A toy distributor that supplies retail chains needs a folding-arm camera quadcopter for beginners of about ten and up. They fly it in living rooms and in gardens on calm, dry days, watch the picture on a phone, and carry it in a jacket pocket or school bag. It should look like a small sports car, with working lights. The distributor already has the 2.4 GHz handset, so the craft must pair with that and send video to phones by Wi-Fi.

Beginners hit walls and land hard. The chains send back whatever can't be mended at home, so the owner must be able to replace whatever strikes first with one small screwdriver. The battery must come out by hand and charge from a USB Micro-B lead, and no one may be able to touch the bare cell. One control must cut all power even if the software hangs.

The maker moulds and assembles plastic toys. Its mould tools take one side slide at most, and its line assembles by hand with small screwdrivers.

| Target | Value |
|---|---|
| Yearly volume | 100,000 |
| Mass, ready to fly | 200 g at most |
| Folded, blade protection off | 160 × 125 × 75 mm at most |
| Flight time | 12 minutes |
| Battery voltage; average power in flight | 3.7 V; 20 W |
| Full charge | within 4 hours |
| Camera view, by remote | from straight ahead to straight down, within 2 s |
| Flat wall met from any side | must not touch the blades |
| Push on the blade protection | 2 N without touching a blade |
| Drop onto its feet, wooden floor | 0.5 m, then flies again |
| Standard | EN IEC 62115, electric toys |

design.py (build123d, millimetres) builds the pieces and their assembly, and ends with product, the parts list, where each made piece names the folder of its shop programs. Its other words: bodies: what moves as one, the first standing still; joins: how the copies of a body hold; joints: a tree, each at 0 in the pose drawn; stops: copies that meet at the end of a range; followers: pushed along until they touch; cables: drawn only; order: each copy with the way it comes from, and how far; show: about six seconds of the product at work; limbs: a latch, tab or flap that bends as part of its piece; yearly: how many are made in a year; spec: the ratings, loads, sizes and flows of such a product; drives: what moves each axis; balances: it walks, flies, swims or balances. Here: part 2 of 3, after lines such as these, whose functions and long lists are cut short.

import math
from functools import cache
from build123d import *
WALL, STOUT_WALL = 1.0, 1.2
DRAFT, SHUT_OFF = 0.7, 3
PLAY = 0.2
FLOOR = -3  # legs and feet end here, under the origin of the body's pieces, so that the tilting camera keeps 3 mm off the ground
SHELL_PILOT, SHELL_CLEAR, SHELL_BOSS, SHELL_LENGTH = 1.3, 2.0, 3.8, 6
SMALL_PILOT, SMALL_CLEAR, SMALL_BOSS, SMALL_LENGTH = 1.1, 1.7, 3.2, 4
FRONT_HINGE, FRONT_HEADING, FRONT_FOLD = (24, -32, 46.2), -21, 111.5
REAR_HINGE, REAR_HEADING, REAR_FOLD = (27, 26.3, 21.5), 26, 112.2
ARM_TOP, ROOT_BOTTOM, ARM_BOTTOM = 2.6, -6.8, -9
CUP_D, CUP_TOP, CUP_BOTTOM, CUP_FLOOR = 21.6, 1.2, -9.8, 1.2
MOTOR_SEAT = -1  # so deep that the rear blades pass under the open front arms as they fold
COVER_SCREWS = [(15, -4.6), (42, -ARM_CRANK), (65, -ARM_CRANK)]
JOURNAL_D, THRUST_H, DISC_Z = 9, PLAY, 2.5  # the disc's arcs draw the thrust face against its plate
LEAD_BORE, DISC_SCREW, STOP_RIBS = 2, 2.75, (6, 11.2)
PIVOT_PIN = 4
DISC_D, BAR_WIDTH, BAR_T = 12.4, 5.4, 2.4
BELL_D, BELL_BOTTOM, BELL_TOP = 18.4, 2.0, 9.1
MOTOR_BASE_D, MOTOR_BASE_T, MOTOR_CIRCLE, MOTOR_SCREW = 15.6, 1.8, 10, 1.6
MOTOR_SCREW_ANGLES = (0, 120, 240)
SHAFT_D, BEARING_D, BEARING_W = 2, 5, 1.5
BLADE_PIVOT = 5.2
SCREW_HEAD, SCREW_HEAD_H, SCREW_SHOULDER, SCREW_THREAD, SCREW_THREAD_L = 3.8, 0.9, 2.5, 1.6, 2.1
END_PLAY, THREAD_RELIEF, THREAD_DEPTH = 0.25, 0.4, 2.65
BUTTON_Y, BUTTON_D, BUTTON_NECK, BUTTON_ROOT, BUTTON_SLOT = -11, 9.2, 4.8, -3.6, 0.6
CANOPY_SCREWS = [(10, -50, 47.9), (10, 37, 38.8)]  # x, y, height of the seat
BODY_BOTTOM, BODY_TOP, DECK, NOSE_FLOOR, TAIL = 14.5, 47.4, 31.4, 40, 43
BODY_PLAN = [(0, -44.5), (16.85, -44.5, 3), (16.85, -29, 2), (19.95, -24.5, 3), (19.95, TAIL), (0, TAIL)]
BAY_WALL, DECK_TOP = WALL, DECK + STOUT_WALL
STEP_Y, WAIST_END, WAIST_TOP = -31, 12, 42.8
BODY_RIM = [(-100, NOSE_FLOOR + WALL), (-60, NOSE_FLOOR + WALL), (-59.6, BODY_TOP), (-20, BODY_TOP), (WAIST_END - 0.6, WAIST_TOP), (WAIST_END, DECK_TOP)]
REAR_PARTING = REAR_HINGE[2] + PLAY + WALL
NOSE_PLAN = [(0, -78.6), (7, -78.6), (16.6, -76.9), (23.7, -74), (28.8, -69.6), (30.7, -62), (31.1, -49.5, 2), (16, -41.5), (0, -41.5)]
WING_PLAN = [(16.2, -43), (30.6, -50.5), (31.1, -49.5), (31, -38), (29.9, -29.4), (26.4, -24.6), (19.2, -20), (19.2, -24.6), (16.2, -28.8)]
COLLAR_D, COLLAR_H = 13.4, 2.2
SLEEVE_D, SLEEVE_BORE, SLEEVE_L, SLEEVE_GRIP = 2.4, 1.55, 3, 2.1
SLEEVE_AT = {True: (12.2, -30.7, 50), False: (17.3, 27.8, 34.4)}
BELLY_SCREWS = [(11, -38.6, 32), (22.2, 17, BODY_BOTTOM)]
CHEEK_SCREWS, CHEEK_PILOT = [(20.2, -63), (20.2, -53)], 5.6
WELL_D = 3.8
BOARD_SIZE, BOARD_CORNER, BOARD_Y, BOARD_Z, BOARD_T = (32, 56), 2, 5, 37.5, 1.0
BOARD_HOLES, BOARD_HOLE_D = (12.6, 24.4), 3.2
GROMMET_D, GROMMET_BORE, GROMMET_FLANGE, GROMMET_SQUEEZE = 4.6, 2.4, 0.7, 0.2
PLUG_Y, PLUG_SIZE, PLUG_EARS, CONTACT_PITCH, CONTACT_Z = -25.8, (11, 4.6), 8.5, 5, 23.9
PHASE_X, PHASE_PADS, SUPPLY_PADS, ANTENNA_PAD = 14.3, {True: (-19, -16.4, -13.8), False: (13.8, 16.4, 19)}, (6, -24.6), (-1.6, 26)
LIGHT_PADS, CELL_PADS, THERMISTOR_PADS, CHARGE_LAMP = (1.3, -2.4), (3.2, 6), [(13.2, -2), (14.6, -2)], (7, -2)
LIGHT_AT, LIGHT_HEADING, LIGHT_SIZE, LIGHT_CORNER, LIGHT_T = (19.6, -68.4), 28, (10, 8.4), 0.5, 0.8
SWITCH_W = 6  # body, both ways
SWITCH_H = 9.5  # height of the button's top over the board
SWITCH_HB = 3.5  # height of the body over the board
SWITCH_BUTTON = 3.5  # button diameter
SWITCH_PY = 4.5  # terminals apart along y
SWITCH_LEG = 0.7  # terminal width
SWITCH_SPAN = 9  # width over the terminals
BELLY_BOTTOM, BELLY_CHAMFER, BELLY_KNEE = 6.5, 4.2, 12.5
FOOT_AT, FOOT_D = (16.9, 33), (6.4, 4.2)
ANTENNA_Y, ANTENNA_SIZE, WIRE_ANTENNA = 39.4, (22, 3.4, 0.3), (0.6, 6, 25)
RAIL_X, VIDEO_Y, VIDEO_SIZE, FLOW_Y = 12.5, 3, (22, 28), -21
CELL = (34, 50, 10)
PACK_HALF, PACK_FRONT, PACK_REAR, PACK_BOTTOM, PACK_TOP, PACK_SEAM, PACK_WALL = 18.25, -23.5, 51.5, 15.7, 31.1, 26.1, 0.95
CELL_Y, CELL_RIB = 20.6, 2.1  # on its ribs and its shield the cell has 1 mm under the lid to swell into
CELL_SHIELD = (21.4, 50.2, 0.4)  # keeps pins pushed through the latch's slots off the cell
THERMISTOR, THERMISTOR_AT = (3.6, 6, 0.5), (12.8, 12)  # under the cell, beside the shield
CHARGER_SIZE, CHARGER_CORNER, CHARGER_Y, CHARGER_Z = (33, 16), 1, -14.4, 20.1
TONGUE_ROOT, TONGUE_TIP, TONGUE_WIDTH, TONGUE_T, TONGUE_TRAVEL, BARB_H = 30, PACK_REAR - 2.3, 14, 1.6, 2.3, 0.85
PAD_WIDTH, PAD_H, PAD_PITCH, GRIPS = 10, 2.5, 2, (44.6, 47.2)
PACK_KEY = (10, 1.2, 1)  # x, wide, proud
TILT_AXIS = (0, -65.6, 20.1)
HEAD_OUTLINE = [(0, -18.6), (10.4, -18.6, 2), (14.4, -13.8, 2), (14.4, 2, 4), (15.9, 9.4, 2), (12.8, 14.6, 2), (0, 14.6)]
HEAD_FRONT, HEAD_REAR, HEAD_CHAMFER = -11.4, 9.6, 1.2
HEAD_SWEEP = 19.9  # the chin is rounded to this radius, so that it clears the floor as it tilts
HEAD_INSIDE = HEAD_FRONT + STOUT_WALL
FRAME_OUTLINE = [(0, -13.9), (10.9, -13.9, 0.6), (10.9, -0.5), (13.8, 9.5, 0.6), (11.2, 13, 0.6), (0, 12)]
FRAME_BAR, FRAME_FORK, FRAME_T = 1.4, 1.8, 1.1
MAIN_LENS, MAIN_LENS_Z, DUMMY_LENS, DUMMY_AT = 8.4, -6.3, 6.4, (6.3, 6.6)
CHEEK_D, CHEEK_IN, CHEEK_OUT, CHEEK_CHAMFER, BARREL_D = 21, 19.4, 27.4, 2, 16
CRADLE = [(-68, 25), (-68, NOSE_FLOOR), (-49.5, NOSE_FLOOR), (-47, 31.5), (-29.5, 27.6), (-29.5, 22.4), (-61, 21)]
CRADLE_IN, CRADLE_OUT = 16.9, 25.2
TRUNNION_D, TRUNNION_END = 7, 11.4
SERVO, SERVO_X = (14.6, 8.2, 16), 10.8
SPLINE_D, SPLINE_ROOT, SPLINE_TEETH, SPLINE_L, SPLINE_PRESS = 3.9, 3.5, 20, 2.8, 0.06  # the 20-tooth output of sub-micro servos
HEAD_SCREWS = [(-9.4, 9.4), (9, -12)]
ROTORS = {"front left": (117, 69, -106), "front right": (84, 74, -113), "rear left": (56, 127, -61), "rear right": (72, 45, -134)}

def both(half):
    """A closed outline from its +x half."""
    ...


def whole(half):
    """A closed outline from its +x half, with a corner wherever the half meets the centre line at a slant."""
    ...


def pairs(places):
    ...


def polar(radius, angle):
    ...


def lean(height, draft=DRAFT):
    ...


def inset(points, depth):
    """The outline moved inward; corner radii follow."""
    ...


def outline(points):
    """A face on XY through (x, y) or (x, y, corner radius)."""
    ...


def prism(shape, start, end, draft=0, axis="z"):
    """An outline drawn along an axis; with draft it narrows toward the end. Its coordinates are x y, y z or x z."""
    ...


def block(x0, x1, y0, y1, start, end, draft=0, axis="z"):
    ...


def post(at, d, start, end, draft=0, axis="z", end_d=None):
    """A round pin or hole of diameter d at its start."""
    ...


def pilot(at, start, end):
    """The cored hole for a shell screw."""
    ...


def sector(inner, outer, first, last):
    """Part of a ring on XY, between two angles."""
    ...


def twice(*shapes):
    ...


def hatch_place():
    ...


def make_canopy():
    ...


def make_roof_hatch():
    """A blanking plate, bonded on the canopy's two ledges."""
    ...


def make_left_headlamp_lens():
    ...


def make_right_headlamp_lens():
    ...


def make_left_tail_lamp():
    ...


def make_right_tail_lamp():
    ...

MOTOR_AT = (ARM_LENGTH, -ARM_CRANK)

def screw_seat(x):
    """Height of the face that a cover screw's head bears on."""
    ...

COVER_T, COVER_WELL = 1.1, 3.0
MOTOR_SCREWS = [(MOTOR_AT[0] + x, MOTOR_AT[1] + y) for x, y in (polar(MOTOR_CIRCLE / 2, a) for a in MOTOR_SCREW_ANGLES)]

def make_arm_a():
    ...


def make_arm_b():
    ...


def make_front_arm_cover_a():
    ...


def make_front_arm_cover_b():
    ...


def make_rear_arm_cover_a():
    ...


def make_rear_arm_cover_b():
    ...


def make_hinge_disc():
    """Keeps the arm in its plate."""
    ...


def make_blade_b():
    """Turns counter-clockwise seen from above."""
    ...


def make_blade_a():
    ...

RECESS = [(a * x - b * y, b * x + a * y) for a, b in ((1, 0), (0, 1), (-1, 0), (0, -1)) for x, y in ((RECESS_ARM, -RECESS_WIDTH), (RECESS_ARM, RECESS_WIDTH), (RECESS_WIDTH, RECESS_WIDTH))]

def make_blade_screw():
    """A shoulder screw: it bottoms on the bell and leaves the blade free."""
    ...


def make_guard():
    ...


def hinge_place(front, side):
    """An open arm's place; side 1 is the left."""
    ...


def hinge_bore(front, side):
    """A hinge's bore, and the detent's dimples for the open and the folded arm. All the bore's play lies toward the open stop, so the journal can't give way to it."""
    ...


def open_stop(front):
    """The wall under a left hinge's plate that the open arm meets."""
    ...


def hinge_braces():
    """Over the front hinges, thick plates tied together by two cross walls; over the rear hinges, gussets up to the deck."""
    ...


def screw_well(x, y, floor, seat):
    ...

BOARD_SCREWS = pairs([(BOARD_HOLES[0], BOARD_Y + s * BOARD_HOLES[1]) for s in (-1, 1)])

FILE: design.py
CANOPY_WELLS = list(zip(pairs(CANOPY_SCREWS), (NOSE_FLOOR, NOSE_FLOOR, DECK, DECK)))
REAR_PLATE = [(19, 11.4), (33.2, 21.4, 2), (33.8, 27.4, 3), (31.9, 32.1, 3), (19, 40.2)]
NECK_HOLE, LEAD_HOLE, LEAD_SLOT = (0, -35.2), (-19.2, -58), (9.4, 4.4)  # the slot passes the head's JST SH plugs, 7 x 2.8 over their grips


def light_place(side):
    """A light board stands on the nose floor, its parts toward the lens."""
    return Pos(side * LIGHT_AT[0], LIGHT_AT[1], NOSE_FLOOR + WALL + LIGHT_SIZE[1] / 2) * Rot(0, 0, side * LIGHT_HEADING) * Rot(90, 0, 0)


def under_body():
    """The battery bay and the neck, open below."""
    plan = prism(inset(both(BODY_PLAN), lean(BODY_TOP - BODY_BOTTOM, 0.6) + BAY_WALL), BODY_BOTTOM - 1, NOSE_FLOOR, 0.55)
    return plan.cut(block(-30, 30, STEP_Y - 0.5, 60, 60, DECK, 1), block(-30, 30, TAIL - 3, 60, 0, 60)).fuse(block(-BAY_HALF, BAY_HALF, TAIL - 5, TAIL + 5, BODY_BOTTOM - 1, DECK, 0.55))


BAY_HALF = BODY_PLAN[-2][0] - lean(BODY_TOP - BODY_BOTTOM, 0.6) - BAY_WALL


@cache
def make_lower_body():
    with BuildPart() as trunk:
        add(prism(both(BODY_PLAN), BODY_TOP, BODY_BOTTOM, 0.6))
        add(prism(whole(NOSE_PLAN), BODY_TOP, NOSE_FLOOR, DRAFT))
        add(twice(prism(WING_PLAN, FRONT_HINGE[2] + PLAY, BODY_TOP)))
        add(prism(inset(both(BODY_PLAN), STOUT_WALL), BODY_TOP, DECK_TOP, 0.6) & block(-30, 30, STEP_Y + WALL - 0.1, 60, 60, DECK_TOP, 0.6), mode=Mode.SUBTRACT)
        add([prism(inset(plan, STOUT_WALL), BODY_TOP, NOSE_FLOOR + WALL, 0.6) for plan in (both(BODY_PLAN), whole(NOSE_PLAN))], mode=Mode.SUBTRACT)
        # The walls fall toward the tail, and end where the canopy's skirt takes over
        add(prism([*BODY_RIM, (60, DECK_TOP), (60, 50), (BODY_RIM[0][0], 50)], -40, 40, axis="x"), mode=Mode.SUBTRACT)
        side = BODY_PLAN[-2][0]
        half = side - lean(BODY_TOP - REAR_PARTING, 0.6)
        skirt = prism([(half, REAR_PARTING), (side + 1, REAR_PARTING), (side + 1, DECK + 2), (half - lean(DECK + 2 - REAR_PARTING, 0.55), DECK + 2)], WAIST_END - 1, TAIL + 1, axis="y")
        add(twice(skirt & prism([(WAIST_END + 0.6, REAR_PARTING), (60, REAR_PARTING), (60, DECK_TOP), (WAIST_END, DECK_TOP)], 0, 40, axis="x")), mode=Mode.SUBTRACT)
    with BuildPart() as body:
        add(trunk.part)
        add(twice(prism(REAR_PLATE, REAR_HINGE[2] + PLAY, REAR_HINGE[2] + PLAY + WALL)))
        add(hinge_braces())
        for front, (x, y, z) in ((True, FRONT_HINGE), (False, REAR_HINGE)):
            add(twice(post((x, y), COLLAR_D, z + PLAY, z + PLAY + COLLAR_H), open_stop(front)))
            add([*hinge_bore(front, 1), *hinge_bore(front, -1)], mode=Mode.SUBTRACT)
        # Forks that grip the sleeves on the motors' leads
        x, y, z = SLEEVE_AT[False]
        add(twice(block(x - 2.1, x + 2.1, y - 0.7, y + 0.7, DECK + 0.5, z + 1.4, 0.6)))
        add([block(x - SLEEVE_GRIP / 2, x + SLEEVE_GRIP / 2, y - 1, y + 1, z + 2, z - SLEEVE_D / 2, 0.6) for x, y, z in pairs(SLEEVE_AT.values())], mode=Mode.SUBTRACT)
        x, y, seat = BELLY_SCREWS[1]
        add(twice(prism([(19, y - 2), (x + 1.9, y - 2, 1.5), (x + 1.9, y + 2, 1.5), (19, y + 2)], REAR_HINGE[2] + 0.5, seat, DRAFT)))
        add(under_body(), mode=Mode.SUBTRACT)
        x, y, seat = BELLY_SCREWS[0]
        add(twice(post((x, y), SHELL_BOSS + 0.3, NOSE_FLOOR + 0.5, seat, 1)))
        add([pilot((x, y), seat, seat + SHELL_LENGTH) for x, y, seat in pairs(BELLY_SCREWS)], mode=Mode.SUBTRACT)
        for (x, y, seat), floor in CANOPY_WELLS:
            screw_well(x, y, floor, seat)
        for at in BOARD_SCREWS:
            add(post(at, SHELL_BOSS + 0.4, DECK + 0.5, BOARD_Z - GROMMET_FLANGE, DRAFT))
            add(pilot(at, BOARD_Z - GROMMET_FLANGE, DECK + 0.9), mode=Mode.SUBTRACT)
        for at in pairs([(PLUG_EARS, PLUG_Y)]):
            add(post(at, SMALL_BOSS, DECK + 0.5, DECK - 3.4, DRAFT))
            add(post(at, SMALL_PILOT, DECK_TOP, DECK - 2.5), mode=Mode.SUBTRACT)
        for side in (1, -1):
            for end in (1, -1):
                fork = [(end * x, y) for x, y in ((3.9, -1.1), (6.1, -1.1), (6.1, LIGHT_T + 1.1), (3.9, LIGHT_T + 1.1))]
                add(Pos(side * LIGHT_AT[0], LIGHT_AT[1]) * Rot(0, 0, side * LIGHT_HEADING) * Pos(0, -LIGHT_T) * prism(fork, NOSE_FLOOR + 0.5, NOSE_FLOOR + 3.4))
            add(light_place(side) * block(-LIGHT_SIZE[0] / 2 - 0.15, LIGHT_SIZE[0] / 2 + 0.15, -LIGHT_SIZE[1] / 2, 9, -0.1, LIGHT_T + 0.1), mode=Mode.SUBTRACT)
        # Openings: cheek screws, leads, battery plug, and air for the board
        with BuildSketch(Plane.XY.offset(NOSE_FLOOR - 0.1)):
            with Locations(pairs(CHEEK_SCREWS)):
                Circle(SHELL_CLEAR / 2)
            with Locations((LEAD_HOLE[0] - LEAD_SLOT[1] / 2, LEAD_HOLE[1])):
                RectangleRounded(*LEAD_SLOT, 1, align=(Align.MIN, Align.CENTER))
            with Locations(NECK_HOLE):
                RectangleRounded(14, 6.4, 2)
        extrude(amount=WALL + 0.2, mode=Mode.SUBTRACT)
        with BuildSketch(Plane.XY.offset(DECK - 0.1)):
            with Locations((0, PLUG_Y + 3)):
                RectangleRounded(PLUG_SIZE[0] + PLAY, PLUG_SIZE[1] + 6 + PLAY, 0.3)
            with Locations((0, BOARD_Y + 0.5)), GridLocations(16, 21, 2, 2):
                RectangleRounded(13.6, 18.6, 2)
        extrude(amount=STOUT_WALL + 0.2, mode=Mode.SUBTRACT)
    return body.part


BELLY_PLAN = inset(both(BODY_PLAN), lean(BODY_TOP - BODY_BOTTOM, 0.6))
BELLY_PLATE = [(14, 7.6), (32.6, 21.6, 3), (33.4, 27.4, 4), (31.4, 32, 4), (14, 41.6)]
CATCH_TOP, RAILS = PACK_BOTTOM - 0.1, [(-20, -12), (0, 8), (17, 24), (35, TAIL - 0.9)]


def belly(depth):
    """The belly's tub with the two hinge plates, moved in by depth."""
    half = BELLY_PLAN[3][0] - depth + 0.2
    floor = half - BELLY_CHAMFER + 0.5 * depth
    with BuildPart() as tub:
        add(prism(inset(BELLY_PLAN, depth), BODY_BOTTOM + depth, BELLY_BOTTOM + depth, 1))
        add(prism(both([(floor, BELLY_BOTTOM + depth), (half, BELLY_KNEE + 0.3 * depth), (half, 22)]), -60, 60, axis="y"), mode=Mode.INTERSECT)
        add(twice(prism(inset(BELLY_PLATE, depth), BODY_BOTTOM + depth, BELLY_KNEE - 0.8 + depth, 8)))
    return tub.part


def foot(depth):
    return post(FOOT_AT, FOOT_D[0] - 2 * depth, BELLY_KNEE - 0.4 + 2 * depth, FLOOR + 2 * depth, end_d=FOOT_D[1] - 2 * depth)


@cache
def make_belly_cover():
    floor = BELLY_BOTTOM + WALL
    with BuildPart() as cover:
        add(belly(0))
        add(twice(foot(0)))
        fillet(cover.edges().group_by(Axis.Z)[0], 1.4)
        add([belly(WALL), *twice(foot(WALL))], mode=Mode.SUBTRACT)
        # Rails that carry the battery, the wall that its latch catches behind, and tabs that locate the cover
        add(twice(*(block(RAIL_X - 0.62, RAIL_X + 0.62, y0, y1, floor - 0.5, CATCH_TOP, 0.55) for y0, y1 in RAILS)))
        add(block(-BAY_HALF + 0.15, BAY_HALF - 0.15, TAIL - 1.4, TAIL - 0.3, BODY_BOTTOM - 0.5, CATCH_TOP, 0.55))
        add(twice(block(PACK_KEY[0] - 1.2, PACK_KEY[0] + 1.2, TAIL - 3, TAIL + 1, CATCH_TOP, CATCH_TOP - PACK_KEY[2] - 0.2, 1)), mode=Mode.SUBTRACT)
        for y in (-16, 4):
            add(twice(prism([(RAIL_X, floor - 0.4), (14.8, floor - 0.4), (BAY_HALF + 0.5, BELLY_KNEE), (BAY_HALF + 0.5, BODY_BOTTOM), (BAY_HALF - 0.1, BODY_BOTTOM), (BAY_HALF - 0.15, CATCH_TOP - 0.5), (BAY_HALF - 0.55, CATCH_TOP - 0.1), (RAIL_X, CATCH_TOP - 0.1)], y - 2, y + 2, axis="y")
                      & block(0, 30, y - 0.62, y + 0.62, floor - 1, 20, 0.55)))
        for x, y, seat in pairs(BELLY_SCREWS[:1]):
            screw_well(x, y, BELLY_BOTTOM, seat)
        x, y, seat = BELLY_SCREWS[1]
        add(twice(post((x, y), WELL_D + 2 * WALL - 0.4, BELLY_KNEE - 0.3, seat)))
        add(twice(post((x, y), WELL_D - 0.2, BELLY_KNEE - 2, seat - WALL), post((x, y), SHELL_CLEAR, BELLY_KNEE, seat)), mode=Mode.SUBTRACT)
        # Pins that steady the rear hinges from below
        pin_top = REAR_HINGE[2] + ROOT_BOTTOM + WALL + 0.3
        add(twice(post(REAR_HINGE, PIVOT_PIN + 2.6, BELLY_KNEE - 0.3, BODY_BOTTOM), post(REAR_HINGE, PIVOT_PIN, BODY_BOTTOM, pin_top - 0.4), post(REAR_HINGE, PIVOT_PIN, pin_top - 0.4, pin_top, end_d=PIVOT_PIN - 0.8)))
        add(twice(post(REAR_HINGE, PIVOT_PIN - 1.8, BELLY_KNEE - 2, pin_top - WALL, 1)), mode=Mode.SUBTRACT)
        # The downward camera's pocket and window, and the vents
        add(block(-5.2, 5.2, FLOW_Y - 5.2, FLOW_Y + 5.2, floor - 0.5, floor + 2.8))
        add([block(-4.2, 4.2, FLOW_Y - 4.2, FLOW_Y + 4.2, floor, floor + 3), post((0, FLOW_Y), 6.4, BELLY_BOTTOM, floor, end_d=5.2)], mode=Mode.SUBTRACT)
        with BuildSketch(Plane.XY.offset(BELLY_BOTTOM)):
            with Locations((0, 29)), GridLocations(3.2, 9.5, 7, 2):
                SlotOverall(7.5, 1.6, rotation=90)
            with Locations((0, -34)), GridLocations(3.2, 1, 4, 1):
                SlotOverall(10, 1.6, rotation=90)
        extrude(amount=WALL, mode=Mode.SUBTRACT)
    return cover.part


def head_half(end, depth):
    """The camera head from its parting to one end, moved in by depth."""
    way, plan = math.copysign(1, end), both(HEAD_OUTLINE)
    rings = [(-way * depth, depth), (end - way * (HEAD_CHAMFER + 0.4 * depth), depth + lean(end, 1)), (end - way * depth, HEAD_CHAMFER + lean(end, 1) + 0.4 * depth)]
    half = Solid.make_loft([Plane.XZ.offset(-y) * outline(inset(plan, d)).outer_wire() for y, d in rings], True)
    return half & post((0, 0), 2 * (HEAD_SWEEP - depth), -20, 20, axis="x") if end < 0 else half


def barrel(end, depth):
    """The half barrel that joins the head to both cheeks, moved in by depth."""
    reach, start = CHEEK_IN - 0.4 - depth, -math.copysign(depth, end)
    return post((0, 0), BARREL_D - 2 * depth, -CHEEK_IN, CHEEK_IN, axis="x") & block(-reach, reach, -20, 20, start, end, 0.6, "y")


def head_shell(end):
    """Half of the head with its collars and the servo's pocket."""
    way, (length, thick, high) = math.copysign(1, end), SERVO
    with BuildPart() as shell:
        add(head_half(end, 0))
        add(barrel(end, 0))
        add([head_half(end, STOUT_WALL), barrel(end, STOUT_WALL)], mode=Mode.SUBTRACT)
        add(post((0, 0), TRUNNION_D + PLAY, -20, 20, axis="x"), mode=Mode.SUBTRACT)
        inner = end - way * 0.5
        for x in (SERVO_X - length + 2, SERVO_X - 2):
            add(block(x - 0.65, x + 0.65, 6 if x > 0 else -1, 10, inner, way * thick / 2, 0.55, "y"))
        add(block(SERVO_X - length - 1.5, SERVO_X - length - 0.15, 1, 9, inner, way * 0.5, 0.55, "y"))
    return shell.part


def frame_outline(depth=0):
    return inset(whole(FRAME_OUTLINE), depth)


FRAME_PEGS = [(-10.2, -7), (10.2, -7), (0, 7)]


@cache
def make_camera_front_shell():
    inner = HEAD_INSIDE
    with BuildPart() as shell:
        add(head_shell(HEAD_FRONT))
        # The module's pocket and the screw bosses
        add(block(-5.55, 5.55, MAIN_LENS_Z - 5.55, MAIN_LENS_Z + 5.55, inner - 0.5, inner + 4, 0.55, "y"))
        add(block(-4.35, 4.35, MAIN_LENS_Z - 4.35, MAIN_LENS_Z + 4.35, inner + 4, inner, 0.55, "y"), mode=Mode.SUBTRACT)
        for at in HEAD_SCREWS:
            add(post(at, SMALL_BOSS + 0.2, inner - 0.5, 0, DRAFT, "y"))
            add(post(at, SMALL_PILOT, 0, -6, axis="y"), mode=Mode.SUBTRACT)
        add(post((0, MAIN_LENS_Z), MAIN_LENS, HEAD_FRONT, inner, axis="y"), mode=Mode.SUBTRACT)
        for at in pairs([DUMMY_AT]):
            add(post(at, DUMMY_LENS + 2 * STOUT_WALL + 0.3, inner - 0.5, inner + STOUT_WALL, axis="y"))
            add([post(at, DUMMY_LENS + 0.3, HEAD_FRONT, inner, axis="y"), post(at, 2.4, HEAD_FRONT, inner + STOUT_WALL, axis="y")], mode=Mode.SUBTRACT)
        add([post(at, 1.25, HEAD_FRONT, inner, axis="y") for at in FRAME_PEGS], mode=Mode.SUBTRACT)
    return shell.part


@cache
def make_camera_rear_shell():
    inner = HEAD_REAR - STOUT_WALL
    with BuildPart() as shell:
        add(head_shell(HEAD_REAR))
        # Screw wells whose rims locate the front shell's bosses, and the post behind the module
        for at in HEAD_SCREWS:
            add([post(at, COVER_WELL + 2.4, inner + 0.5, 0, DRAFT, "y"), post(at, COVER_WELL + 2.1, 0, -0.8, axis="y")])
            add([post(at, COVER_WELL + 0.2, HEAD_REAR, WALL, DRAFT, "y"), post(at, SMALL_CLEAR, 0, WALL, axis="y"), post(at, SMALL_BOSS + 0.15, 0, -1, axis="y")], mode=Mode.SUBTRACT)
        add(block(-1.5, 1.5, MAIN_LENS_Z - 2, MAIN_LENS_Z - 0.7, inner + 0.5, MODULE_BACK + 0.25, 0.55, "y"))
        add(block(SERVO_X - SERVO[0] + 6, SERVO_X - 2, -SERVO[1] / 2 - 1.3, -SERVO[1] / 2 - 0.15, inner + 0.5, 0.5, 0.55, "y"))
    return shell.part


MODULE_BACK = HEAD_INSIDE + 5


@cache
def make_camera_face():
    """The bright frame round the three windows."""
    waist = FRAME_OUTLINE[2]
    with BuildSketch() as frame:
        add(outline(frame_outline()))
        add(outline(frame_outline(FRAME_BAR)), mode=Mode.SUBTRACT)
        with BuildLine():
            Polyline((-waist[0] + 0.6, waist[1] - 0.1), (0, FRAME_FORK), (waist[0] - 0.6, waist[1] - 0.1))
            Line((0, FRAME_FORK - 0.3), (0, FRAME_OUTLINE[-1][1] - 0.5))
        trace(line_width=FRAME_BAR)
    with BuildPart() as face:
        add(prism(frame.sketch.face(), HEAD_FRONT, HEAD_FRONT - FRAME_T, axis="y"))
        add([post(at, 1, HEAD_FRONT, HEAD_INSIDE, axis="y") for at in FRAME_PEGS])
    return face.part


@cache
def make_dummy_lens():
    r = DUMMY_LENS / 2
    with BuildPart() as lens:
        with BuildSketch(Plane.XZ):
            add(outline([(0, -0.9), (1.1, -0.9), (1.1, 0), (r, 0), (r, 1.5), (r - 0.7, 1.5), (r - 1.2, 1.2), (1.4, 1.2), (1, 0.85), (0, 1.05)]))
        revolve(axis=Axis.Z)
    return lens.part


def cheek_body(depth):
    """The left cheek and the member that carries it, open toward the head; moved in by depth."""
    _, y, z = TILT_AXIS
    r, knee = CHEEK_D / 2 - depth, CHEEK_OUT - CHEEK_CHAMFER - 0.4 * depth
    with BuildPart() as member:
        add(prism(inset(CRADLE, depth), CRADLE_IN - depth, CRADLE_OUT - depth, 1, "x"))
        slope = Plane((CRADLE_OUT, -38, 25.2), z_dir=(1, 0.16, 1)).offset(-depth)
        add(slope * block(-30, 30, -30, 30, 0, 20) & block(0, 40, -47.4 - depth, 0, 0, 50), mode=Mode.SUBTRACT)
    with BuildPart() as cheek:
        add([post((y, z), 2 * r, CHEEK_IN - depth, knee, 1, "x"), post((y, z), 2 * (r - lean(knee - CHEEK_IN + depth, 1)), knee, CHEEK_OUT - depth, axis="x", end_d=CHEEK_D - 2 * CHEEK_CHAMFER - depth)])
        add(member.part)
    return cheek.part


def cheek():
    _, y, z = TILT_AXIS
    with BuildPart() as piece:
        add(cheek_body(0))
        add(cheek_body(WALL), mode=Mode.SUBTRACT)
        add(post((y, z), CHEEK_D + 0.6, CRADLE_IN - 1, CHEEK_IN, axis="x"), mode=Mode.SUBTRACT)
        # The trunnion and the screw bosses
        stations = [(CHEEK_OUT - 0.5, TRUNNION_D + 0.3), (CHEEK_IN, TRUNNION_D), (CHEEK_IN - 2.4, TRUNNION_D), (TRUNNION_END + 0.4, TRUNNION_D - 0.2), (TRUNNION_END, TRUNNION_D - 0.8)]
        add([post((y, z), d, start, end, axis="x", end_d=end_d) for (start, d), (end, end_d) in zip(stations, stations[1:])])
        # A rib across the trunnion takes the head's end thrust
        add(block(y - BARREL_D / 2 + 1, y + BARREL_D / 2 - 1, z - 0.65, z + 0.65, CHEEK_OUT - 0.5, CHEEK_IN - 0.4 + PLAY, 0.55, "x"))
        for x, at in CHEEK_SCREWS:
            add(block(at - 1.9, at + 1.9, NOSE_FLOOR - 6.6, NOSE_FLOOR - 0.5, CRADLE_OUT - 0.5, x - 2, 1, "x"))
            add(post((x, at), SHELL_PILOT, NOSE_FLOOR, NOSE_FLOOR - CHEEK_PILOT), mode=Mode.SUBTRACT)
    return piece.part


def spline_section(grow=0):
    tooth = ((0.1, SPLINE_D), (0.4, SPLINE_ROOT), (0.6, SPLINE_ROOT), (0.9, SPLINE_D))
    return outline([polar((d + grow) / 2, (k + share) * 360 / SPLINE_TEETH) for k in range(SPLINE_TEETH) for share, d in tooth])


@cache
def make_left_cheek():
    """Its trunnion is the servo's horn: a toothed socket, pressed onto the output."""
    at, floor = TILT_AXIS[1:], TRUNNION_END + SPLINE_L + PLAY
    with BuildPart() as piece:
        add(cheek())
        add([prism(Pos(*at) * spline_section(-SPLINE_PRESS), TRUNNION_END, floor, axis="x"), post(at, SPLINE_ROOT - 0.1, floor, CHEEK_OUT - WALL, 0.6, "x")], mode=Mode.SUBTRACT)
        add(post(at, SPLINE_D + 0.2, TRUNNION_END, TRUNNION_END + 0.4, axis="x", end_d=SPLINE_ROOT - 0.2), mode=Mode.SUBTRACT)
    return piece.part


def lead_notch():
    return block(LEAD_HOLE[1] - 2.4, LEAD_HOLE[1] + 2.4, NOSE_FLOOR - 2, NOSE_FLOOR + 1, 15, -LEAD_HOLE[0] + 2.4, SHUT_OFF, "x")


@cache
def make_right_cheek():
    """Its trunnion is an open channel, so that the leads are laid in with their plugs on; they leave through the notch in its top."""
    _, y, z = TILT_AXIS
    with BuildPart() as piece:
        add(cheek())
        add([post((y, z), 4.8, TRUNNION_END, CHEEK_OUT - WALL, 1, "x"), block(y - 1.7, y + 1.7, z, z + 5, TRUNNION_END, CHEEK_OUT - WALL - 1, 1, "x")], mode=Mode.SUBTRACT)
        add(lead_notch(), mode=Mode.SUBTRACT)
        mirror(about=Plane.YZ, mode=Mode.REPLACE)
    return piece.part


PACK_PLAN = [(PACK_HALF, PACK_FRONT, 2), (PACK_HALF, PACK_REAR, 2.6)]
USB_X, USB_SIZE = 11.6, (7.8, 3)
SOCKET_SIZE = (10, 7, 4.6)
CHARGER_TOP, CHARGER_VENT = CHARGER_Z + BOARD_T, (10.2, 3)


def pack_half(end):
    """Half of the battery's case, from the seam to its floor or its lid.."""
    way = math.copysign(1, end - PACK_SEAM)
    with BuildPart() as half:
        add(prism(both(PACK_PLAN), PACK_SEAM, end, DRAFT))
        fillet(half.faces().sort_by(Axis.Z)[0 if way < 0 else -1].edges(), 0.9)
        add([post(at, 2.4, PACK_SEAM, end - way * 1.5, DRAFT) for at in pairs([(PACK_HALF - 0.8, y) for y in GRIPS])])
        add(prism(inset(both(PACK_PLAN), PACK_WALL), PACK_SEAM, end - way * PACK_WALL, DRAFT), mode=Mode.SUBTRACT)
    return half.part


def pack_ports():
    """The openings for the socket and for the USB Micro-B charging plug."""
    return [block(x - w / 2, x + w / 2, PACK_FRONT - 1, PACK_FRONT + 2, PACK_SEAM + 0.01, CHARGER_TOP - 0.1, SHUT_OFF) for x, w in ((0, SOCKET_SIZE[0] + 0.8), (USB_X, USB_SIZE[0] + 0.9))]


@cache
def make_battery_tray():
    floor, barb = PACK_BOTTOM + PACK_WALL, TAIL - 1.7
    with BuildPart() as tray:
        add(pack_half(PACK_BOTTOM))
        add(pack_ports(), mode=Mode.SUBTRACT)
        # Ribs under the cell and the board, and the wall between them
        add(twice(block(9.5, 10.5, CELL_Y - CELL[1] / 2, CELL_Y + CELL[1] / 2 + 0.4, floor - 0.5, floor + CELL_RIB), block(15.4, 16.4, PACK_FRONT + 1.4, CHARGER_Y + 8, floor - 0.5, CHARGER_Z, 0.55)))
        add(block(-PACK_HALF + 0.5, PACK_HALF - 0.5, CHARGER_Y + CHARGER_SIZE[1] / 2 + 0.1, CHARGER_Y + CHARGER_SIZE[1] / 2 + 1.25, floor - 0.5, CHARGER_TOP + 0.6, 0.6))
        add(twice(block(9.4, 10.6, CELL_Y + CELL[1] / 2 + 0.3, PACK_REAR - 0.5, floor - 0.5, PACK_SEAM - 2.5, 0.6)))
        # Two keys keep the pack from going in upside down
        x, wide, proud = PACK_KEY
        add(twice(prism([(PACK_FRONT + 1.2, PACK_BOTTOM + 0.5), (PACK_FRONT + 1.2, PACK_BOTTOM - proud), (PACK_FRONT + 7, PACK_BOTTOM - proud), (PACK_FRONT + 9, PACK_BOTTOM), (PACK_FRONT + 9, PACK_BOTTOM + 0.5)], x - wide / 2, x + wide / 2, axis="x")))
        # The latch: a tongue that tapers from a thick root, with a barb and a ribbed thumb pad
        root = [(TONGUE_ROOT - 5, floor - 0.1), (TONGUE_ROOT - 2, PACK_BOTTOM + TONGUE_T), (TONGUE_ROOT, PACK_BOTTOM + TONGUE_T)]
        add(prism([*root, (TONGUE_ROOT, floor - 0.1)], -10, 10, axis="x"))
        add(prism([root[-1], (TONGUE_TIP, floor), (TONGUE_TIP, floor - 0.1), (TONGUE_ROOT, floor - 0.1)], -TONGUE_WIDTH / 2, TONGUE_WIDTH / 2, axis="x"))
        with BuildSketch(Plane.XY.offset(PACK_BOTTOM - 1)):
            for grow, mode in ((1, Mode.ADD), (0, Mode.SUBTRACT)):
                with Locations((0, TONGUE_ROOT)):
                    Rectangle(TONGUE_WIDTH + 2 * grow, TONGUE_TIP - TONGUE_ROOT + grow, align=(Align.CENTER, Align.MIN), mode=mode)
            # Air comes in under the charger
            with Locations((CHARGER_VENT[0], CHARGER_Y + CHARGER_VENT[1])), GridLocations(2.4, 1, 3, 1):
                SlotOverall(5, 1.2, rotation=90)
        extrude(amount=PACK_WALL + 1.1, mode=Mode.SUBTRACT)
        add(prism([(barb - 2.6, PACK_BOTTOM), (barb - 0.4, PACK_BOTTOM - BARB_H), (barb, PACK_BOTTOM - BARB_H), (barb, PACK_BOTTOM)], -3, 3, axis="x"))
        add([block(-PAD_WIDTH / 2, PAD_WIDTH / 2, TONGUE_TIP - k * PAD_PITCH - 1, TONGUE_TIP - k * PAD_PITCH, PACK_BOTTOM, PACK_BOTTOM - PAD_H, 0.6) for k in range(3)])
    return tray.part


@cache
def make_battery_lid():
    roof = PACK_TOP - PACK_WALL
    with BuildPart() as lid:
        add(pack_half(PACK_TOP))
        # Tabs that locate it in the tray, and pins that hold the board down
        side, rear = PACK_HALF - PACK_WALL, PACK_REAR - PACK_WALL
        for reach, bottom in ((0.3, PACK_SEAM), (-0.1, PACK_SEAM - 1.2)):
            add(twice(block(side - 1.25, side + reach, -18, -14, roof + 0.5, bottom, 0.55), block(2, 7, rear - 1.25, rear + reach, roof + 0.5, bottom, 0.55)))
        add(twice(post((14.6, CHARGER_Y + 6.6), 1.8, roof + 0.5, CHARGER_TOP, 1)))
        # Two ribs behind the cell stop the latch
        add(twice(block(3.9, 5.1, CELL_Y + CELL[1] / 2 + 0.5, rear - 0.5, roof + 0.5, PACK_BOTTOM + PACK_WALL + TONGUE_TRAVEL, 0.55)))
        # A wall between them and the cell keeps pins off its end; it steps over the tray's ribs
        behind, low = CELL_Y + CELL[1] / 2 + 0.3, PACK_BOTTOM + PACK_WALL + TONGUE_TRAVEL
        add(prism(both([(16.6, roof + 1), (16.6, PACK_SEAM - 2.3), (9.2, PACK_SEAM - 2.3), (9.2, low - 1)]), behind - 1, behind + 2, axis="y") & block(-18, 18, behind, behind + 1.1, roof + 0.5, low, 0.55))
        # Vents over the charger and a hole for its lamp; the cell's room is closed
        with BuildSketch(Plane.XY.offset(PACK_TOP)):
            with Locations((CHARGER_VENT[0] - 0.6, CHARGER_Y + CHARGER_VENT[1])), GridLocations(2.4, 1, 3, 1):
                SlotOverall(5, 1.2, rotation=90)
            with Locations((CHARGE_LAMP[0], CHARGER_Y + CHARGE_LAMP[1])):
                Circle(1)
        extrude(amount=-PACK_WALL, mode=Mode.SUBTRACT)
    return lid.part


@cache
def make_main_board():
    with BuildPart() as board:
        with BuildSketch():
            RectangleRounded(*BOARD_SIZE, BOARD_CORNER)
            with GridLocations(2 * BOARD_HOLES[0], 2 * BOARD_HOLES[1], 2, 2):
                Circle(BOARD_HOLE_D / 2, mode=Mode.SUBTRACT)
        extrude(amount=BOARD_T)
    return board.part


@cache
def make_charge_board():
    with BuildPart() as board:
        with BuildSketch():
            RectangleRounded(*CHARGER_SIZE, CHARGER_CORNER)
        extrude(amount=BOARD_T)
    return board.part


@cache
def make_light_board():
    with BuildPart() as board:
        with BuildSketch():
            RectangleRounded(*LIGHT_SIZE, LIGHT_CORNER)
        extrude(amount=LIGHT_T)
    return board.part

# Bought parts

def pan_screw(d, length, head, high, point):
    with BuildPart() as screw:
        with BuildSketch(Plane.XZ):
            add(outline([(0, -length), (point[0] / 2, -length), (d / 2, point[1] - length), (d / 2, 0), (head / 2, 0), (head / 2, 0.58 * high), (0.35 * head, high), (0, high)]))
        revolve(axis=Axis.Z)
        add(prism([(0.8 * x, 0.8 * y) for x, y in RECESS], high - 0.6, high), mode=Mode.SUBTRACT)
    return screw.part


def make_shell_screw():
    return pan_screw(1.7, SHELL_LENGTH, 3.2, 1.4, (0.3, 1.36))


def make_small_screw():
    return pan_screw(1.4, SMALL_LENGTH, 2.7, 1.16, (0.3, 1.12))


BOARD_SHOULDER = BOARD_T + 2 * GROMMET_FLANGE - GROMMET_SQUEEZE


def make_board_screw():
    """Its shoulder seats on the boss, so that the wide head squeezes the grommet by a set amount."""
    with BuildPart() as screw:
        add(pan_screw(1.7, BOARD_SHOULDER + SMALL_LENGTH, GROMMET_D, 1, (0.9, 0.6)))
        add(post((0, 0), GROMMET_BORE, 0, -BOARD_SHOULDER))
    return screw.part


MOTOR_SCREW_L = 3


def make_motor_screw():
    return pan_screw(MOTOR_SCREW, MOTOR_SCREW_L, 3.2, 1.3, (1.2, 0.2))


STATOR_D, STATOR_Z, STATOR_H, BEARING_SEATS = 15, 2.6, 3, (0.6, 4.6)


def make_motor_base():
    with BuildPart() as base:
        add([post((0, 0), MOTOR_BASE_D, 0, MOTOR_BASE_T), post((0, 0), BEARING_D + 1.2, 0, BEARING_SEATS[1] + BEARING_W)])
        add([post((0, 0), BEARING_D - 0.8, 0, 8), post((0, 0), BEARING_D, 0, BEARING_SEATS[0] + BEARING_W), post((0, 0), BEARING_D, BEARING_SEATS[1], 8)], mode=Mode.SUBTRACT)
        add([post(polar(MOTOR_CIRCLE / 2, a), MOTOR_SCREW, 0, MOTOR_BASE_T) for a in MOTOR_SCREW_ANGLES] + [block(-9, -5.6, -1.6, 1.6, 0, MOTOR_BASE_T)], mode=Mode.SUBTRACT)
    return base.part


def make_motor_stator():
    """Nine wound teeth."""
    with BuildPart() as stator:
        add(post((0, 0), BEARING_D + 2.4, STATOR_Z, STATOR_Z + STATOR_H))
        add(post((0, 0), BEARING_D + 1.2, 0, 8), mode=Mode.SUBTRACT)
        for k in range(9):
            add(Rot(0, 0, 40 * k) * block(3.4, 7, -0.5, 0.5, STATOR_Z, STATOR_Z + STATOR_H))
            add(Rot(0, 0, 40 * k) * prism([(4, -1.2), (6.5, -1.9), (6.5, 1.9), (4, 1.2)], STATOR_Z - 0.4, STATOR_Z + STATOR_H + 0.4))
            add(prism(sector(STATOR_D / 2 - 0.6, STATOR_D / 2, 40 * k - 15, 40 * k + 15), STATOR_Z, STATOR_Z + STATOR_H))
    return stator.part


def make_motor_bell():
    """The bell with its twelve magnets, its shaft and the clip under the lower bearing."""
    cap = BELL_TOP - THREAD_DEPTH - 0.25
    with BuildPart() as bell:
        add(post((0, 0), BELL_D, BELL_BOTTOM, BELL_TOP))
        chamfer(bell.edges().sort_by(Axis.Z)[-1], 0.35)
        add(post((0, 0), BELL_D - 1.2, BELL_BOTTOM, BELL_TOP - 0.8), mode=Mode.SUBTRACT)
        add([prism(sector(STATOR_D / 2 + 0.2, BELL_D / 2 - 0.5, 30 * k - 11, 30 * k + 11), STATOR_Z - 0.3, STATOR_Z + STATOR_H + 0.3) for k in range(12)])
        add([post((0, 0), SHAFT_D, 0.1, cap), post((0, 0), 3, BEARING_SEATS[1] + BEARING_W, BELL_TOP), post((0, 0), 3, 0.2, BEARING_SEATS[0])])
        # The blade screws' holes are blind, so that no screw can reach the windings
        add(twice(post((BLADE_PIVOT, 0), 3.2, cap, BELL_TOP)))
        add(twice(post((BLADE_PIVOT, 0), SCREW_THREAD, BELL_TOP - THREAD_DEPTH, BELL_TOP), post((BLADE_PIVOT, 0), SCREW_THREAD + 0.1, BELL_TOP - THREAD_RELIEF, BELL_TOP)), mode=Mode.SUBTRACT)
        with BuildSketch(Plane.XY.offset(BELL_TOP)):
            with PolarLocations(5.9, 4, start_angle=45):
                SlotOverall(3.4, 1.1)
        extrude(amount=-0.8, mode=Mode.SUBTRACT)
        add(post((0, 0), SHAFT_D + 0.6, BELL_TOP, BELL_TOP - 0.3, end_d=SHAFT_D), mode=Mode.SUBTRACT)
    return bell.part


def make_motor_bearing():
    with BuildPart() as bearing:
        add(post((0, 0), BEARING_D, 0, BEARING_W))
        add(post((0, 0), SHAFT_D, 0, BEARING_W), mode=Mode.SUBTRACT)
    return bearing.part


def make_servo_case():
    length, thick, high = SERVO
    with BuildPart() as case:
        add(prism([(-thick / 2, -thick / 2, 1), (thick / 2, -thick / 2, 1), (thick / 2, high - thick / 2, 1), (-thick / 2, high - thick / 2, 1)], SERVO_X - length, SERVO_X, axis="x"))
        add(post((0, 0), SPLINE_D + 0.1, SERVO_X - 3, SERVO_X, axis="x"), mode=Mode.SUBTRACT)
    return case.part


def make_servo_output():
    with BuildPart() as output:
        add([post((0, 0), SPLINE_D, SERVO_X - 3, TRUNNION_END, axis="x"), prism(spline_section(), TRUNNION_END, TRUNNION_END + SPLINE_L, axis="x")])
    return output.part


def camera_module(size, body, barrel, nose):
    """Looks along +z; its holder's front is z = 0."""
    with BuildPart() as module:
        add([block(-size / 2, size / 2, -size / 2, size / 2, -body, 0), post((0, 0), barrel, 0, nose)])
        # Three stepped rings lead down to the glass
        add([post((0, 0), barrel * share, nose - 0.3 * k, nose - 0.3 * (k + 1), end_d=barrel * (share - 0.07)) for k, share in enumerate((0.83, 0.65, 0.47))], mode=Mode.SUBTRACT)
        add(post((0, 0), barrel * 0.3, nose - 0.9, nose - 0.6, end_d=barrel * 0.12))
    return module.part


def make_front_camera():
    return camera_module(8.5, MODULE_BACK - HEAD_INSIDE, MAIN_LENS - PLAY, STOUT_WALL + 0.2)


def make_flow_camera():
    return camera_module(8.1, 4, 5, WALL)


TAPE_T = 1
VIDEO_Z = BELLY_BOTTOM + WALL + TAPE_T


def make_video_board():
    x, y = VIDEO_SIZE[0] / 2, VIDEO_SIZE[1] / 2
    with BuildPart() as board:
        add([block(-x, x, -y, y, 0, 0.8), block(-7, 7, -4, 10, 0.8, 2.6), block(-9, -1, -y + 0.5, -y + 4, 0.8, 2), block(1, 9, -y + 0.5, -y + 4, 0.8, 2), block(-4, 4, -8.6, -5, 0.8, 3.6)])
    return board.part


def make_wifi_antenna():
    with BuildPart() as antenna:
        Box(*ANTENNA_SIZE, align=(Align.CENTER, Align.CENTER, Align.MIN))
    return antenna.part


def make_radio_antenna():
    """A quarter-wave wire, bent forward over the board."""
    d, rise, run = WIRE_ANTENNA
    with BuildPart() as antenna:
        with BuildLine(Plane.YZ):
            FilletPolyline((0, 0), (0, rise), (-run, rise), radius=2)
        with BuildSketch():
            Circle(d / 2)
        sweep()
    return antenna.part


def make_foam_tape():
    with BuildPart() as tape:
        add(block(-8, 8, -10, 10, 0, TAPE_T))
    return tape.part


def make_cell():
    with BuildPart() as cell:
        add(block(-CELL[0] / 2, CELL[0] / 2, -CELL[1] / 2, CELL[1] / 2, 0, CELL[2]))
        fillet(cell.edges().filter_by(Axis.Y), 2)
    return cell.part


def make_thermistor():
    with BuildPart() as thermistor:
        Box(*THERMISTOR, align=(Align.CENTER, Align.CENTER, Align.MIN))
    return thermistor.part


def make_cell_shield():
    with BuildPart() as shield:
        Box(*CELL_SHIELD, align=(Align.CENTER, Align.CENTER, Align.MIN))
    return shield.part


PLUG_FLANGE = 1.0
BLADE_CONTACT = (0.6, 5.5, 2.8)


def make_battery_plug():
    """Two blades in a housing that hangs by its ears; z = 0 is the top of the deck."""
    x, y, low = PLUG_SIZE[0] / 2, PLUG_SIZE[1] / 2, CONTACT_Z - DECK_TOP
    with BuildPart() as plug:
        add([block(-x, x, -y, y, low - 2.6, 0), prism(both([(PLUG_EARS + 2, -y, 1), (PLUG_EARS + 2, y, 1)]), 0, PLUG_FLANGE)])
        add(twice(post((PLUG_EARS, 0), SMALL_CLEAR, 0, PLUG_FLANGE)), mode=Mode.SUBTRACT)
        thick, long, high = BLADE_CONTACT
        add(twice(block((CONTACT_PITCH - thick) / 2, (CONTACT_PITCH + thick) / 2, y, y + long, low - high / 2, low + high / 2)))
    return plug.part


def make_battery_socket():
    """Stands on the charge board; its mouth is y = 0."""
    (wide, long, high), (thick, _, tall), z = SOCKET_SIZE, BLADE_CONTACT, CONTACT_Z - CHARGER_TOP
    with BuildPart() as socket:
        add(block(-wide / 2, wide / 2, 0, long, 0, high))
        add(twice(block((CONTACT_PITCH - thick) / 2, (CONTACT_PITCH + thick) / 2, 0, long - 1, z - tall / 2 - 0.2, z + tall / 2 + 0.2)), mode=Mode.SUBTRACT)
    return socket.part


def make_grommet():
    with BuildPart() as grommet:
        add([post((0, 0), GROMMET_D, -GROMMET_FLANGE, 0), post((0, 0), BOARD_HOLE_D, 0, BOARD_T), post((0, 0), GROMMET_D, BOARD_T, BOARD_T + GROMMET_FLANGE)])
        add(post((0, 0), GROMMET_BORE, -1, 3), mode=Mode.SUBTRACT)
    return grommet.part


def make_lead_sleeve():
    with BuildPart() as sleeve:
        Cylinder(SLEEVE_D / 2, SLEEVE_L)
        Cylinder(SLEEVE_BORE / 2, SLEEVE_L, mode=Mode.SUBTRACT)
    return sleeve.part


def make_switch_body():
    side = SWITCH_W / 2
    leg = [(side - 0.3, 1), (side - 0.3, 1.3), (side + 0.7, 1.3), (side + 0.7, 0.3), (SWITCH_SPAN / 2, 0.3), (SWITCH_SPAN / 2, 0), (side + 0.4, 0), (side + 0.4, 1)]
    with BuildPart() as body:
        with Locations((0, 0, (SWITCH_HB - 0.4) / 2)):
            Box(SWITCH_W, SWITCH_W, SWITCH_HB - 0.4)
        with Locations((0, 0, SWITCH_HB - 0.2)):
            Box(SWITCH_W - 0.3, SWITCH_W - 0.3, 0.4)  # the steel cover
        with Locations(*[(s * 0.38 * SWITCH_W, t * 0.38 * SWITCH_W, SWITCH_HB + 0.1) for s in (-1, 1) for t in (-1, 1)]):
            Cylinder(0.07 * SWITCH_W, 0.2)  # the pegs that rivet it on
        with Locations((0, 0, SWITCH_HB)):
            Cylinder(SWITCH_BUTTON / 2 + 0.1, 2.6, mode=Mode.SUBTRACT)
        for y in (-SWITCH_PY / 2, SWITCH_PY / 2):
            with BuildSketch(Plane.XZ.offset(y)):
                with BuildLine():
                    Polyline(*leg, close=True)
                make_face()
                mirror(about=Plane.YZ)
            extrude(amount=SWITCH_LEG / 2, both=True)
    return body.part


def make_switch_button():
    with BuildPart() as button:
        with Locations((0, 0, SWITCH_HB - 0.8)):
            Cylinder(SWITCH_BUTTON / 2, SWITCH_H - SWITCH_HB + 0.8, align=(Align.CENTER, Align.CENTER, Align.MIN))
        chamfer(button.faces().sort_by(Axis.Z)[-1].edges(), 0.15)
    return button.part

# The four corners in the order of their copies: front left, front right, rear left, rear right
CORNERS = dict(zip(ROTORS, ((True, 1), (True, -1), (False, 1), (False, -1))))
HAND = {name: 1 if front == (side > 0) else -1 for name, (front, side) in CORNERS.items()}  # 1: hand A, whose rotor turns clockwise
BODY = Pos(0, 0, -FLOOR)
HINGE = {name: BODY * hinge_place(*corner) for name, corner in CORNERS.items()}
on_arm = lambda name, x, y, z=0: HINGE[name] * Pos(x, HAND[name] * y, z)
MOTOR = {name: on_arm(name, *MOTOR_AT, MOTOR_SEAT) for name in CORNERS}
BELL = {name: Pos(MOTOR[name].position) * Rot(0, 0, ROTORS[name][0]) for name in CORNERS}
BLADE = {name: [Pos((BELL[name] * Pos(s * BLADE_PIVOT, 0, BELL_TOP)).position) * Rot(0, 0, a) for s, a in zip((1, -1), ROTORS[name][1:])] for name in CORNERS}
HAND_A, HAND_B = ([name for name in CORNERS if HAND[name] == hand] for hand in (1, -1))
DISC = {name: on_arm(name, 0, 0, DISC_Z) for name in CORNERS}
GUARD = {name: on_arm(name, *MOTOR_AT, CUP_BOTTOM) for name in CORNERS}
HEAD = BODY * Pos(*TILT_AXIS)
UP, FORWARD, BACKWARD = Rot(180, 0, 0), Rot(90, 0, 0), Rot(-90, 0, 0)
SWITCH_AT = BODY * Pos(0, BUTTON_Y, BOARD_Z + BOARD_T)
CELL_Z = PACK_BOTTOM + PACK_WALL + CELL_RIB + CELL_SHIELD[2]

if __name__ == "__main__":
    base, stator, bell, bearing, motor_screw = make_motor_base(), make_motor_stator(), make_motor_bell(), make_motor_bearing(), make_motor_screw()
    shell_screw, small_screw, grommet = make_shell_screw(), make_small_screw(), make_grommet()
    arm_b, blade_a = make_arm_b(), make_blade_a()
    assembly = Compound(children=[
        BODY * make_lower_body(),  # Lower body-1
        BODY * make_canopy(),  # Canopy-1
        BODY * hatch_place() * make_roof_hatch(),  # Roof hatch-1
        BODY * make_left_headlamp_lens(),  # Left headlamp lens-1
        BODY * make_right_headlamp_lens(),  # Right headlamp lens-1
        BODY * make_left_tail_lamp(),  # Left tail lamp-1
        BODY * make_right_tail_lamp(),  # Right tail lamp-1
        BODY * make_belly_cover(),  # Belly cover-1
        *[HINGE[name] * make_arm_a() for name in HAND_A],  # Arm A
        *[HINGE[name] * arm_b for name in HAND_B],  # Arm B
        HINGE["front left"] * make_front_arm_cover_a(),  # Front arm cover A-1
        HINGE["front right"] * make_front_arm_cover_b(),  # Front arm cover B-1
        HINGE["rear right"] * make_rear_arm_cover_a(),  # Rear arm cover A-1
        HINGE["rear left"] * make_rear_arm_cover_b(),  # Rear arm cover B-1
        *[DISC[name] * make_hinge_disc() for name in CORNERS],  # Hinge disc
        *[MOTOR[name] * base for name in CORNERS],  # Motor base
        *[MOTOR[name] * stator for name in CORNERS],  # Motor stator
        *[MOTOR[name] * Pos(0, 0, z) * bearing for name in CORNERS for z in BEARING_SEATS],  # Motor bearing
        *[BELL[name] * bell for name in CORNERS],  # Motor bell
        *[place * blade_a for name in HAND_A for place in BLADE[name]],  # Propeller blade A
        *[place * make_blade_b() for name in HAND_B for place in BLADE[name]],  # Propeller blade B
        *[place * make_blade_screw() for name in CORNERS for place in BLADE[name]],  # Blade screw, thread lock
        *[GUARD[name] * make_guard() for name in CORNERS],  # Guard
        BODY * make_left_cheek(),  # Left cheek-1
        BODY * make_right_cheek(),  # Right cheek-1
        HEAD * make_camera_front_shell(),  # Camera front shell-1
        HEAD * make_camera_rear_shell(),  # Camera rear shell-1
        HEAD * make_camera_face(),  # Camera face-1
        *[HEAD * Pos(x, HEAD_INSIDE, z) * FORWARD * make_dummy_lens() for x, z in pairs([DUMMY_AT])],  # Dummy lens
        HEAD * Pos(0, HEAD_INSIDE, MAIN_LENS_Z) * FORWARD * make_front_camera(),  # Front camera-1
        HEAD * make_servo_case(),  # Tilt servo case-1
        HEAD * make_servo_output(),  # Tilt servo output-1
        BODY * Pos(0, BOARD_Y, BOARD_Z) * make_main_board(),  # Main board-1
        *[BODY * Pos(x, y, BOARD_Z) * grommet for x, y in BOARD_SCREWS],  # Board grommet
        *[BODY * Pos(at) * FORWARD * make_lead_sleeve() for at in pairs(SLEEVE_AT.values())],  # Lead sleeve
        SWITCH_AT * make_switch_body(),  # Power switch-1
        SWITCH_AT * make_switch_button(),  # Power switch stem-1
        *[BODY * light_place(side) * make_light_board() for side in (1, -1)],  # Light board
        BODY * Pos(0, PLUG_Y, DECK_TOP) * make_battery_plug(),  # Battery plug-1
        BODY * Pos(0, VIDEO_Y, VIDEO_Z) * make_video_board(),  # Video board-1
        BODY * Pos(0, VIDEO_Y, VIDEO_Z - TAPE_T) * make_foam_tape(),  # Foam tape-1
        BODY * Pos(0, ANTENNA_Y, BELLY_BOTTOM + WALL) * make_wifi_antenna(),  # Wi-Fi antenna-1
        BODY * Pos(ANTENNA_PAD[0], BOARD_Y + ANTENNA_PAD[1], BOARD_Z + BOARD_T) * make_radio_antenna(),  # Radio antenna-1
        BODY * Pos(0, FLOW_Y, BELLY_BOTTOM + WALL) * UP * make_flow_camera(),  # Flow camera-1
        BODY * make_battery_tray(),  # Battery tray-1
        BODY * make_battery_lid(),  # Battery lid-1
        BODY * Pos(0, CELL_Y, CELL_Z) * make_cell(),  # Battery cell-1
        BODY * Pos(0, CELL_Y, CELL_Z - CELL_SHIELD[2]) * make_cell_shield(),  # Cell shield-1
        BODY * Pos(*THERMISTOR_AT, CELL_Z - THERMISTOR[2]) * make_thermistor(),  # Cell thermistor-1
        BODY * Pos(0, CHARGER_Y, CHARGER_Z) * make_charge_board(),  # Charge board-1
        BODY * Pos(0, PACK_FRONT + 0.1, CHARGER_TOP) * make_battery_socket(),  # Battery socket-1
        *[on_arm(name, x, y, MOTOR_SEAT - CUP_FLOOR) * UP * motor_screw for name in CORNERS for x, y in MOTOR_SCREWS],  # Motor screw, nylon patch
        *[on_arm(name, x, y, screw_seat(x)) * UP * small_screw for name in CORNERS for x, y in COVER_SCREWS],  # Small screw
        *[HEAD * Pos(x, WALL, z) * BACKWARD * small_screw for x, z in HEAD_SCREWS],  # Small screw
        *[BODY * Pos(x, y, DECK_TOP + PLUG_FLANGE) * small_screw for x, y in pairs([(PLUG_EARS, PLUG_Y)])],  # Small screw
        *[BODY * Pos(x, y, NOSE_FLOOR + WALL) * shell_screw for x, y in pairs(CHEEK_SCREWS)],  # Shell screw
        *[BODY * Pos(x, y, seat - WALL) * UP * shell_screw for x, y, seat in pairs(CANOPY_SCREWS + BELLY_SCREWS)],  # Shell screw
        *[DISC[name] * Pos(s * DISC_SCREW, 0, BAR_T) * shell_screw for name in CORNERS for s in (1, -1)],  # Shell screw
        *[BODY * Pos(x, y, BOARD_Z - GROMMET_FLANGE + BOARD_SHOULDER) * make_board_screw() for x, y in BOARD_SCREWS],  # Board screw
    ])

moulded = lambda folder, finish="black plastic", material="ABS", **more: {"folder": folder, "material": material, "finish": finish, **more}
tapped = lambda d, pitch, x, y, start, end: {"male": False, "d": d, "pitch": pitch, "from": [x, y, start], "to": [x, y, end]}
OUTRUNNER = "brushless outrunner motor 1503, 3500 KV, 3.7 V 3.5 A, 9 slots 12 poles, sensorless"
SERVO_UNIT = "hobby servo sub-micro 2 g, 3.7 V, plastic gears, potentiometer, 0.02 N m, 20-tooth output, lead with a 3-way JST SH plug"
TACT = "tactile switch 6 x 6 x 9.5, surface mount, 1.6 N"
BLUE, SMOKE, LAMP = "#5f9ff5 plastic", "#7d7d7b plastic", "#2b2927 plastic"

PIECES = {
    "Lower body": moulded("lower_body"),
    "Canopy": moulded("canopy", BLUE),
    "Roof hatch": moulded("roof_hatch", BLUE),
    "Left headlamp lens": moulded("left_headlamp_lens", LAMP, "PC"),
    "Right headlamp lens": moulded("right_headlamp_lens", LAMP, "PC"),
    "Left tail lamp": moulded("left_tail_lamp", LAMP, "PC"),
    "Right tail lamp": moulded("right_tail_lamp", LAMP, "PC"),
    "Belly cover": moulded("belly_cover"),
    "Arm A": moulded("arm_a"),
    "Arm B": moulded("arm_b"),
    "Front arm cover A": moulded("front_arm_cover_a"),
    "Front arm cover B": moulded("front_arm_cover_b"),
    "Rear arm cover A": moulded("rear_arm_cover_a"),
    "Rear arm cover B": moulded("rear_arm_cover_b"),
    "Hinge disc": moulded("hinge_disc", "white plastic", "acetal (POM)"),
    "Propeller blade A": moulded("blade_a", SMOKE, "PA6"),
    "Propeller blade B": moulded("blade_b", SMOKE, "PA6"),
    "Blade screw, thread lock": {"folder": "blade_screw", "material": "cold-heading steel C10C", "finish": "nickel",
                                 "threads": [{"male": True, "d": SCREW_THREAD, "pitch": 0.35, "from": [0, 0, 0], "to": [0, 0, -SCREW_THREAD_L]}]},
    "Guard": moulded("guard", material="PP"),
    "Left cheek": moulded("left_cheek"),
    "Right cheek": moulded("right_cheek"),
    "Camera front shell": moulded("camera_front_shell"),
    "Camera rear shell": moulded("camera_rear_shell"),
    "Camera face": moulded("camera_face", "#dcdcd6 plastic"),
    "Dummy lens": moulded("dummy_lens", "#4d4f55 plastic", "PC"),
    "Battery tray": moulded("battery_tray"),
    "Battery lid": moulded("battery_lid"),
    "Main board": {"folder": "main_board", "material": "FR4", "finish": "green"},
    "Charge board": {"folder": "charge_board", "material": "FR4", "finish": "green"},
    "Light board": {"folder": "light_board", "material": "FR4", "finish": "green"},
    "Motor base": {"bought": OUTRUNNER, "material": "aluminium", "finish": "black anodised", "grams": 0.9,
                   "threads": [tapped(MOTOR_SCREW, 0.35, *polar(MOTOR_CIRCLE / 2, a), 0, MOTOR_BASE_T) for a in MOTOR_SCREW_ANGLES]},
    "Motor stator": {"bought": OUTRUNNER, "material": "copper on silicon steel", "finish": "copper", "grams": 2.9},
    "Motor bearing": {"bought": OUTRUNNER, "material": "steel", "finish": "steel", "grams": 0.15},
    "Motor bell": {"bought": OUTRUNNER, "material": "steel", "finish": "nickel", "grams": 3.4,
                   "threads": [tapped(SCREW_THREAD, 0.35, s * BLADE_PIVOT, 0, BELL_TOP - THREAD_RELIEF, BELL_TOP - THREAD_DEPTH) for s in (1, -1)]},
    "Tilt servo case": {"bought": SERVO_UNIT, "material": "ABS", "finish": "black plastic", "grams": 1.9},
    "Tilt servo output": {"bought": SERVO_UNIT, "material": "acetal", "finish": "white plastic", "grams": 0.1},
    "Front camera": {"bought": "CMOS camera module 1080p, USB, 8.5 x 8.5, round four-core lead 1.2 with a 4-way JST SH plug, 3.3 V 0.3 W", "material": "plastic", "finish": "#45474d plastic", "grams": 0.7},
    "Flow camera": {"bought": "optical-flow camera module 8 x 8, with ribbon, 3.3 V 0.1 W", "material": "plastic", "finish": "#45474d plastic", "grams": 0.5},
    "Video board": {"bought": "Wi-Fi video module 22 x 28 for two cameras, 3.7 V 1.2 W", "material": "FR4", "finish": "#1f5a33 plastic", "grams": 2.4},
    "Wi-Fi antenna": {"bought": "self-adhesive film antenna 2.4 GHz, 22 x 3.4, on a coaxial lead", "material": "polyimide and copper", "finish": "black plastic", "grams": 0.1},
    "Radio antenna": {"bought": "wire antenna 2.4 GHz, 31 x 0.6", "material": "copper", "finish": "grey plastic", "grams": 0.05},
    "Foam tape": {"bought": "double-sided foam tape 16 x 20 x 1", "material": "foam", "finish": "grey foam", "grams": 0.05},
    "Battery cell": {"bought": "lithium polymer pouch cell 103450, 3.7 V, 1.8 Ah, 15C, leads", "material": "aluminium foil pouch", "finish": "aluminium", "grams": 34},
    "Cell thermistor": {"bought": "film thermistor 10k NTC, 3.6 x 6 x 0.5, on two leads", "material": "polyimide", "finish": "#c8862a plastic", "grams": 0.03},
    "Cell shield": {"bought": "polycarbonate sheet 21.4 x 50.2 x 0.4, die-cut, transfer tape on both faces", "material": "PC", "finish": "white plastic", "grams": 0.52},
    "Battery plug": {"bought": "battery blade plug, 2 poles at 5 mm, 15 A, panel ears", "material": "PA6 and brass", "finish": "black plastic", "grams": 0.8},
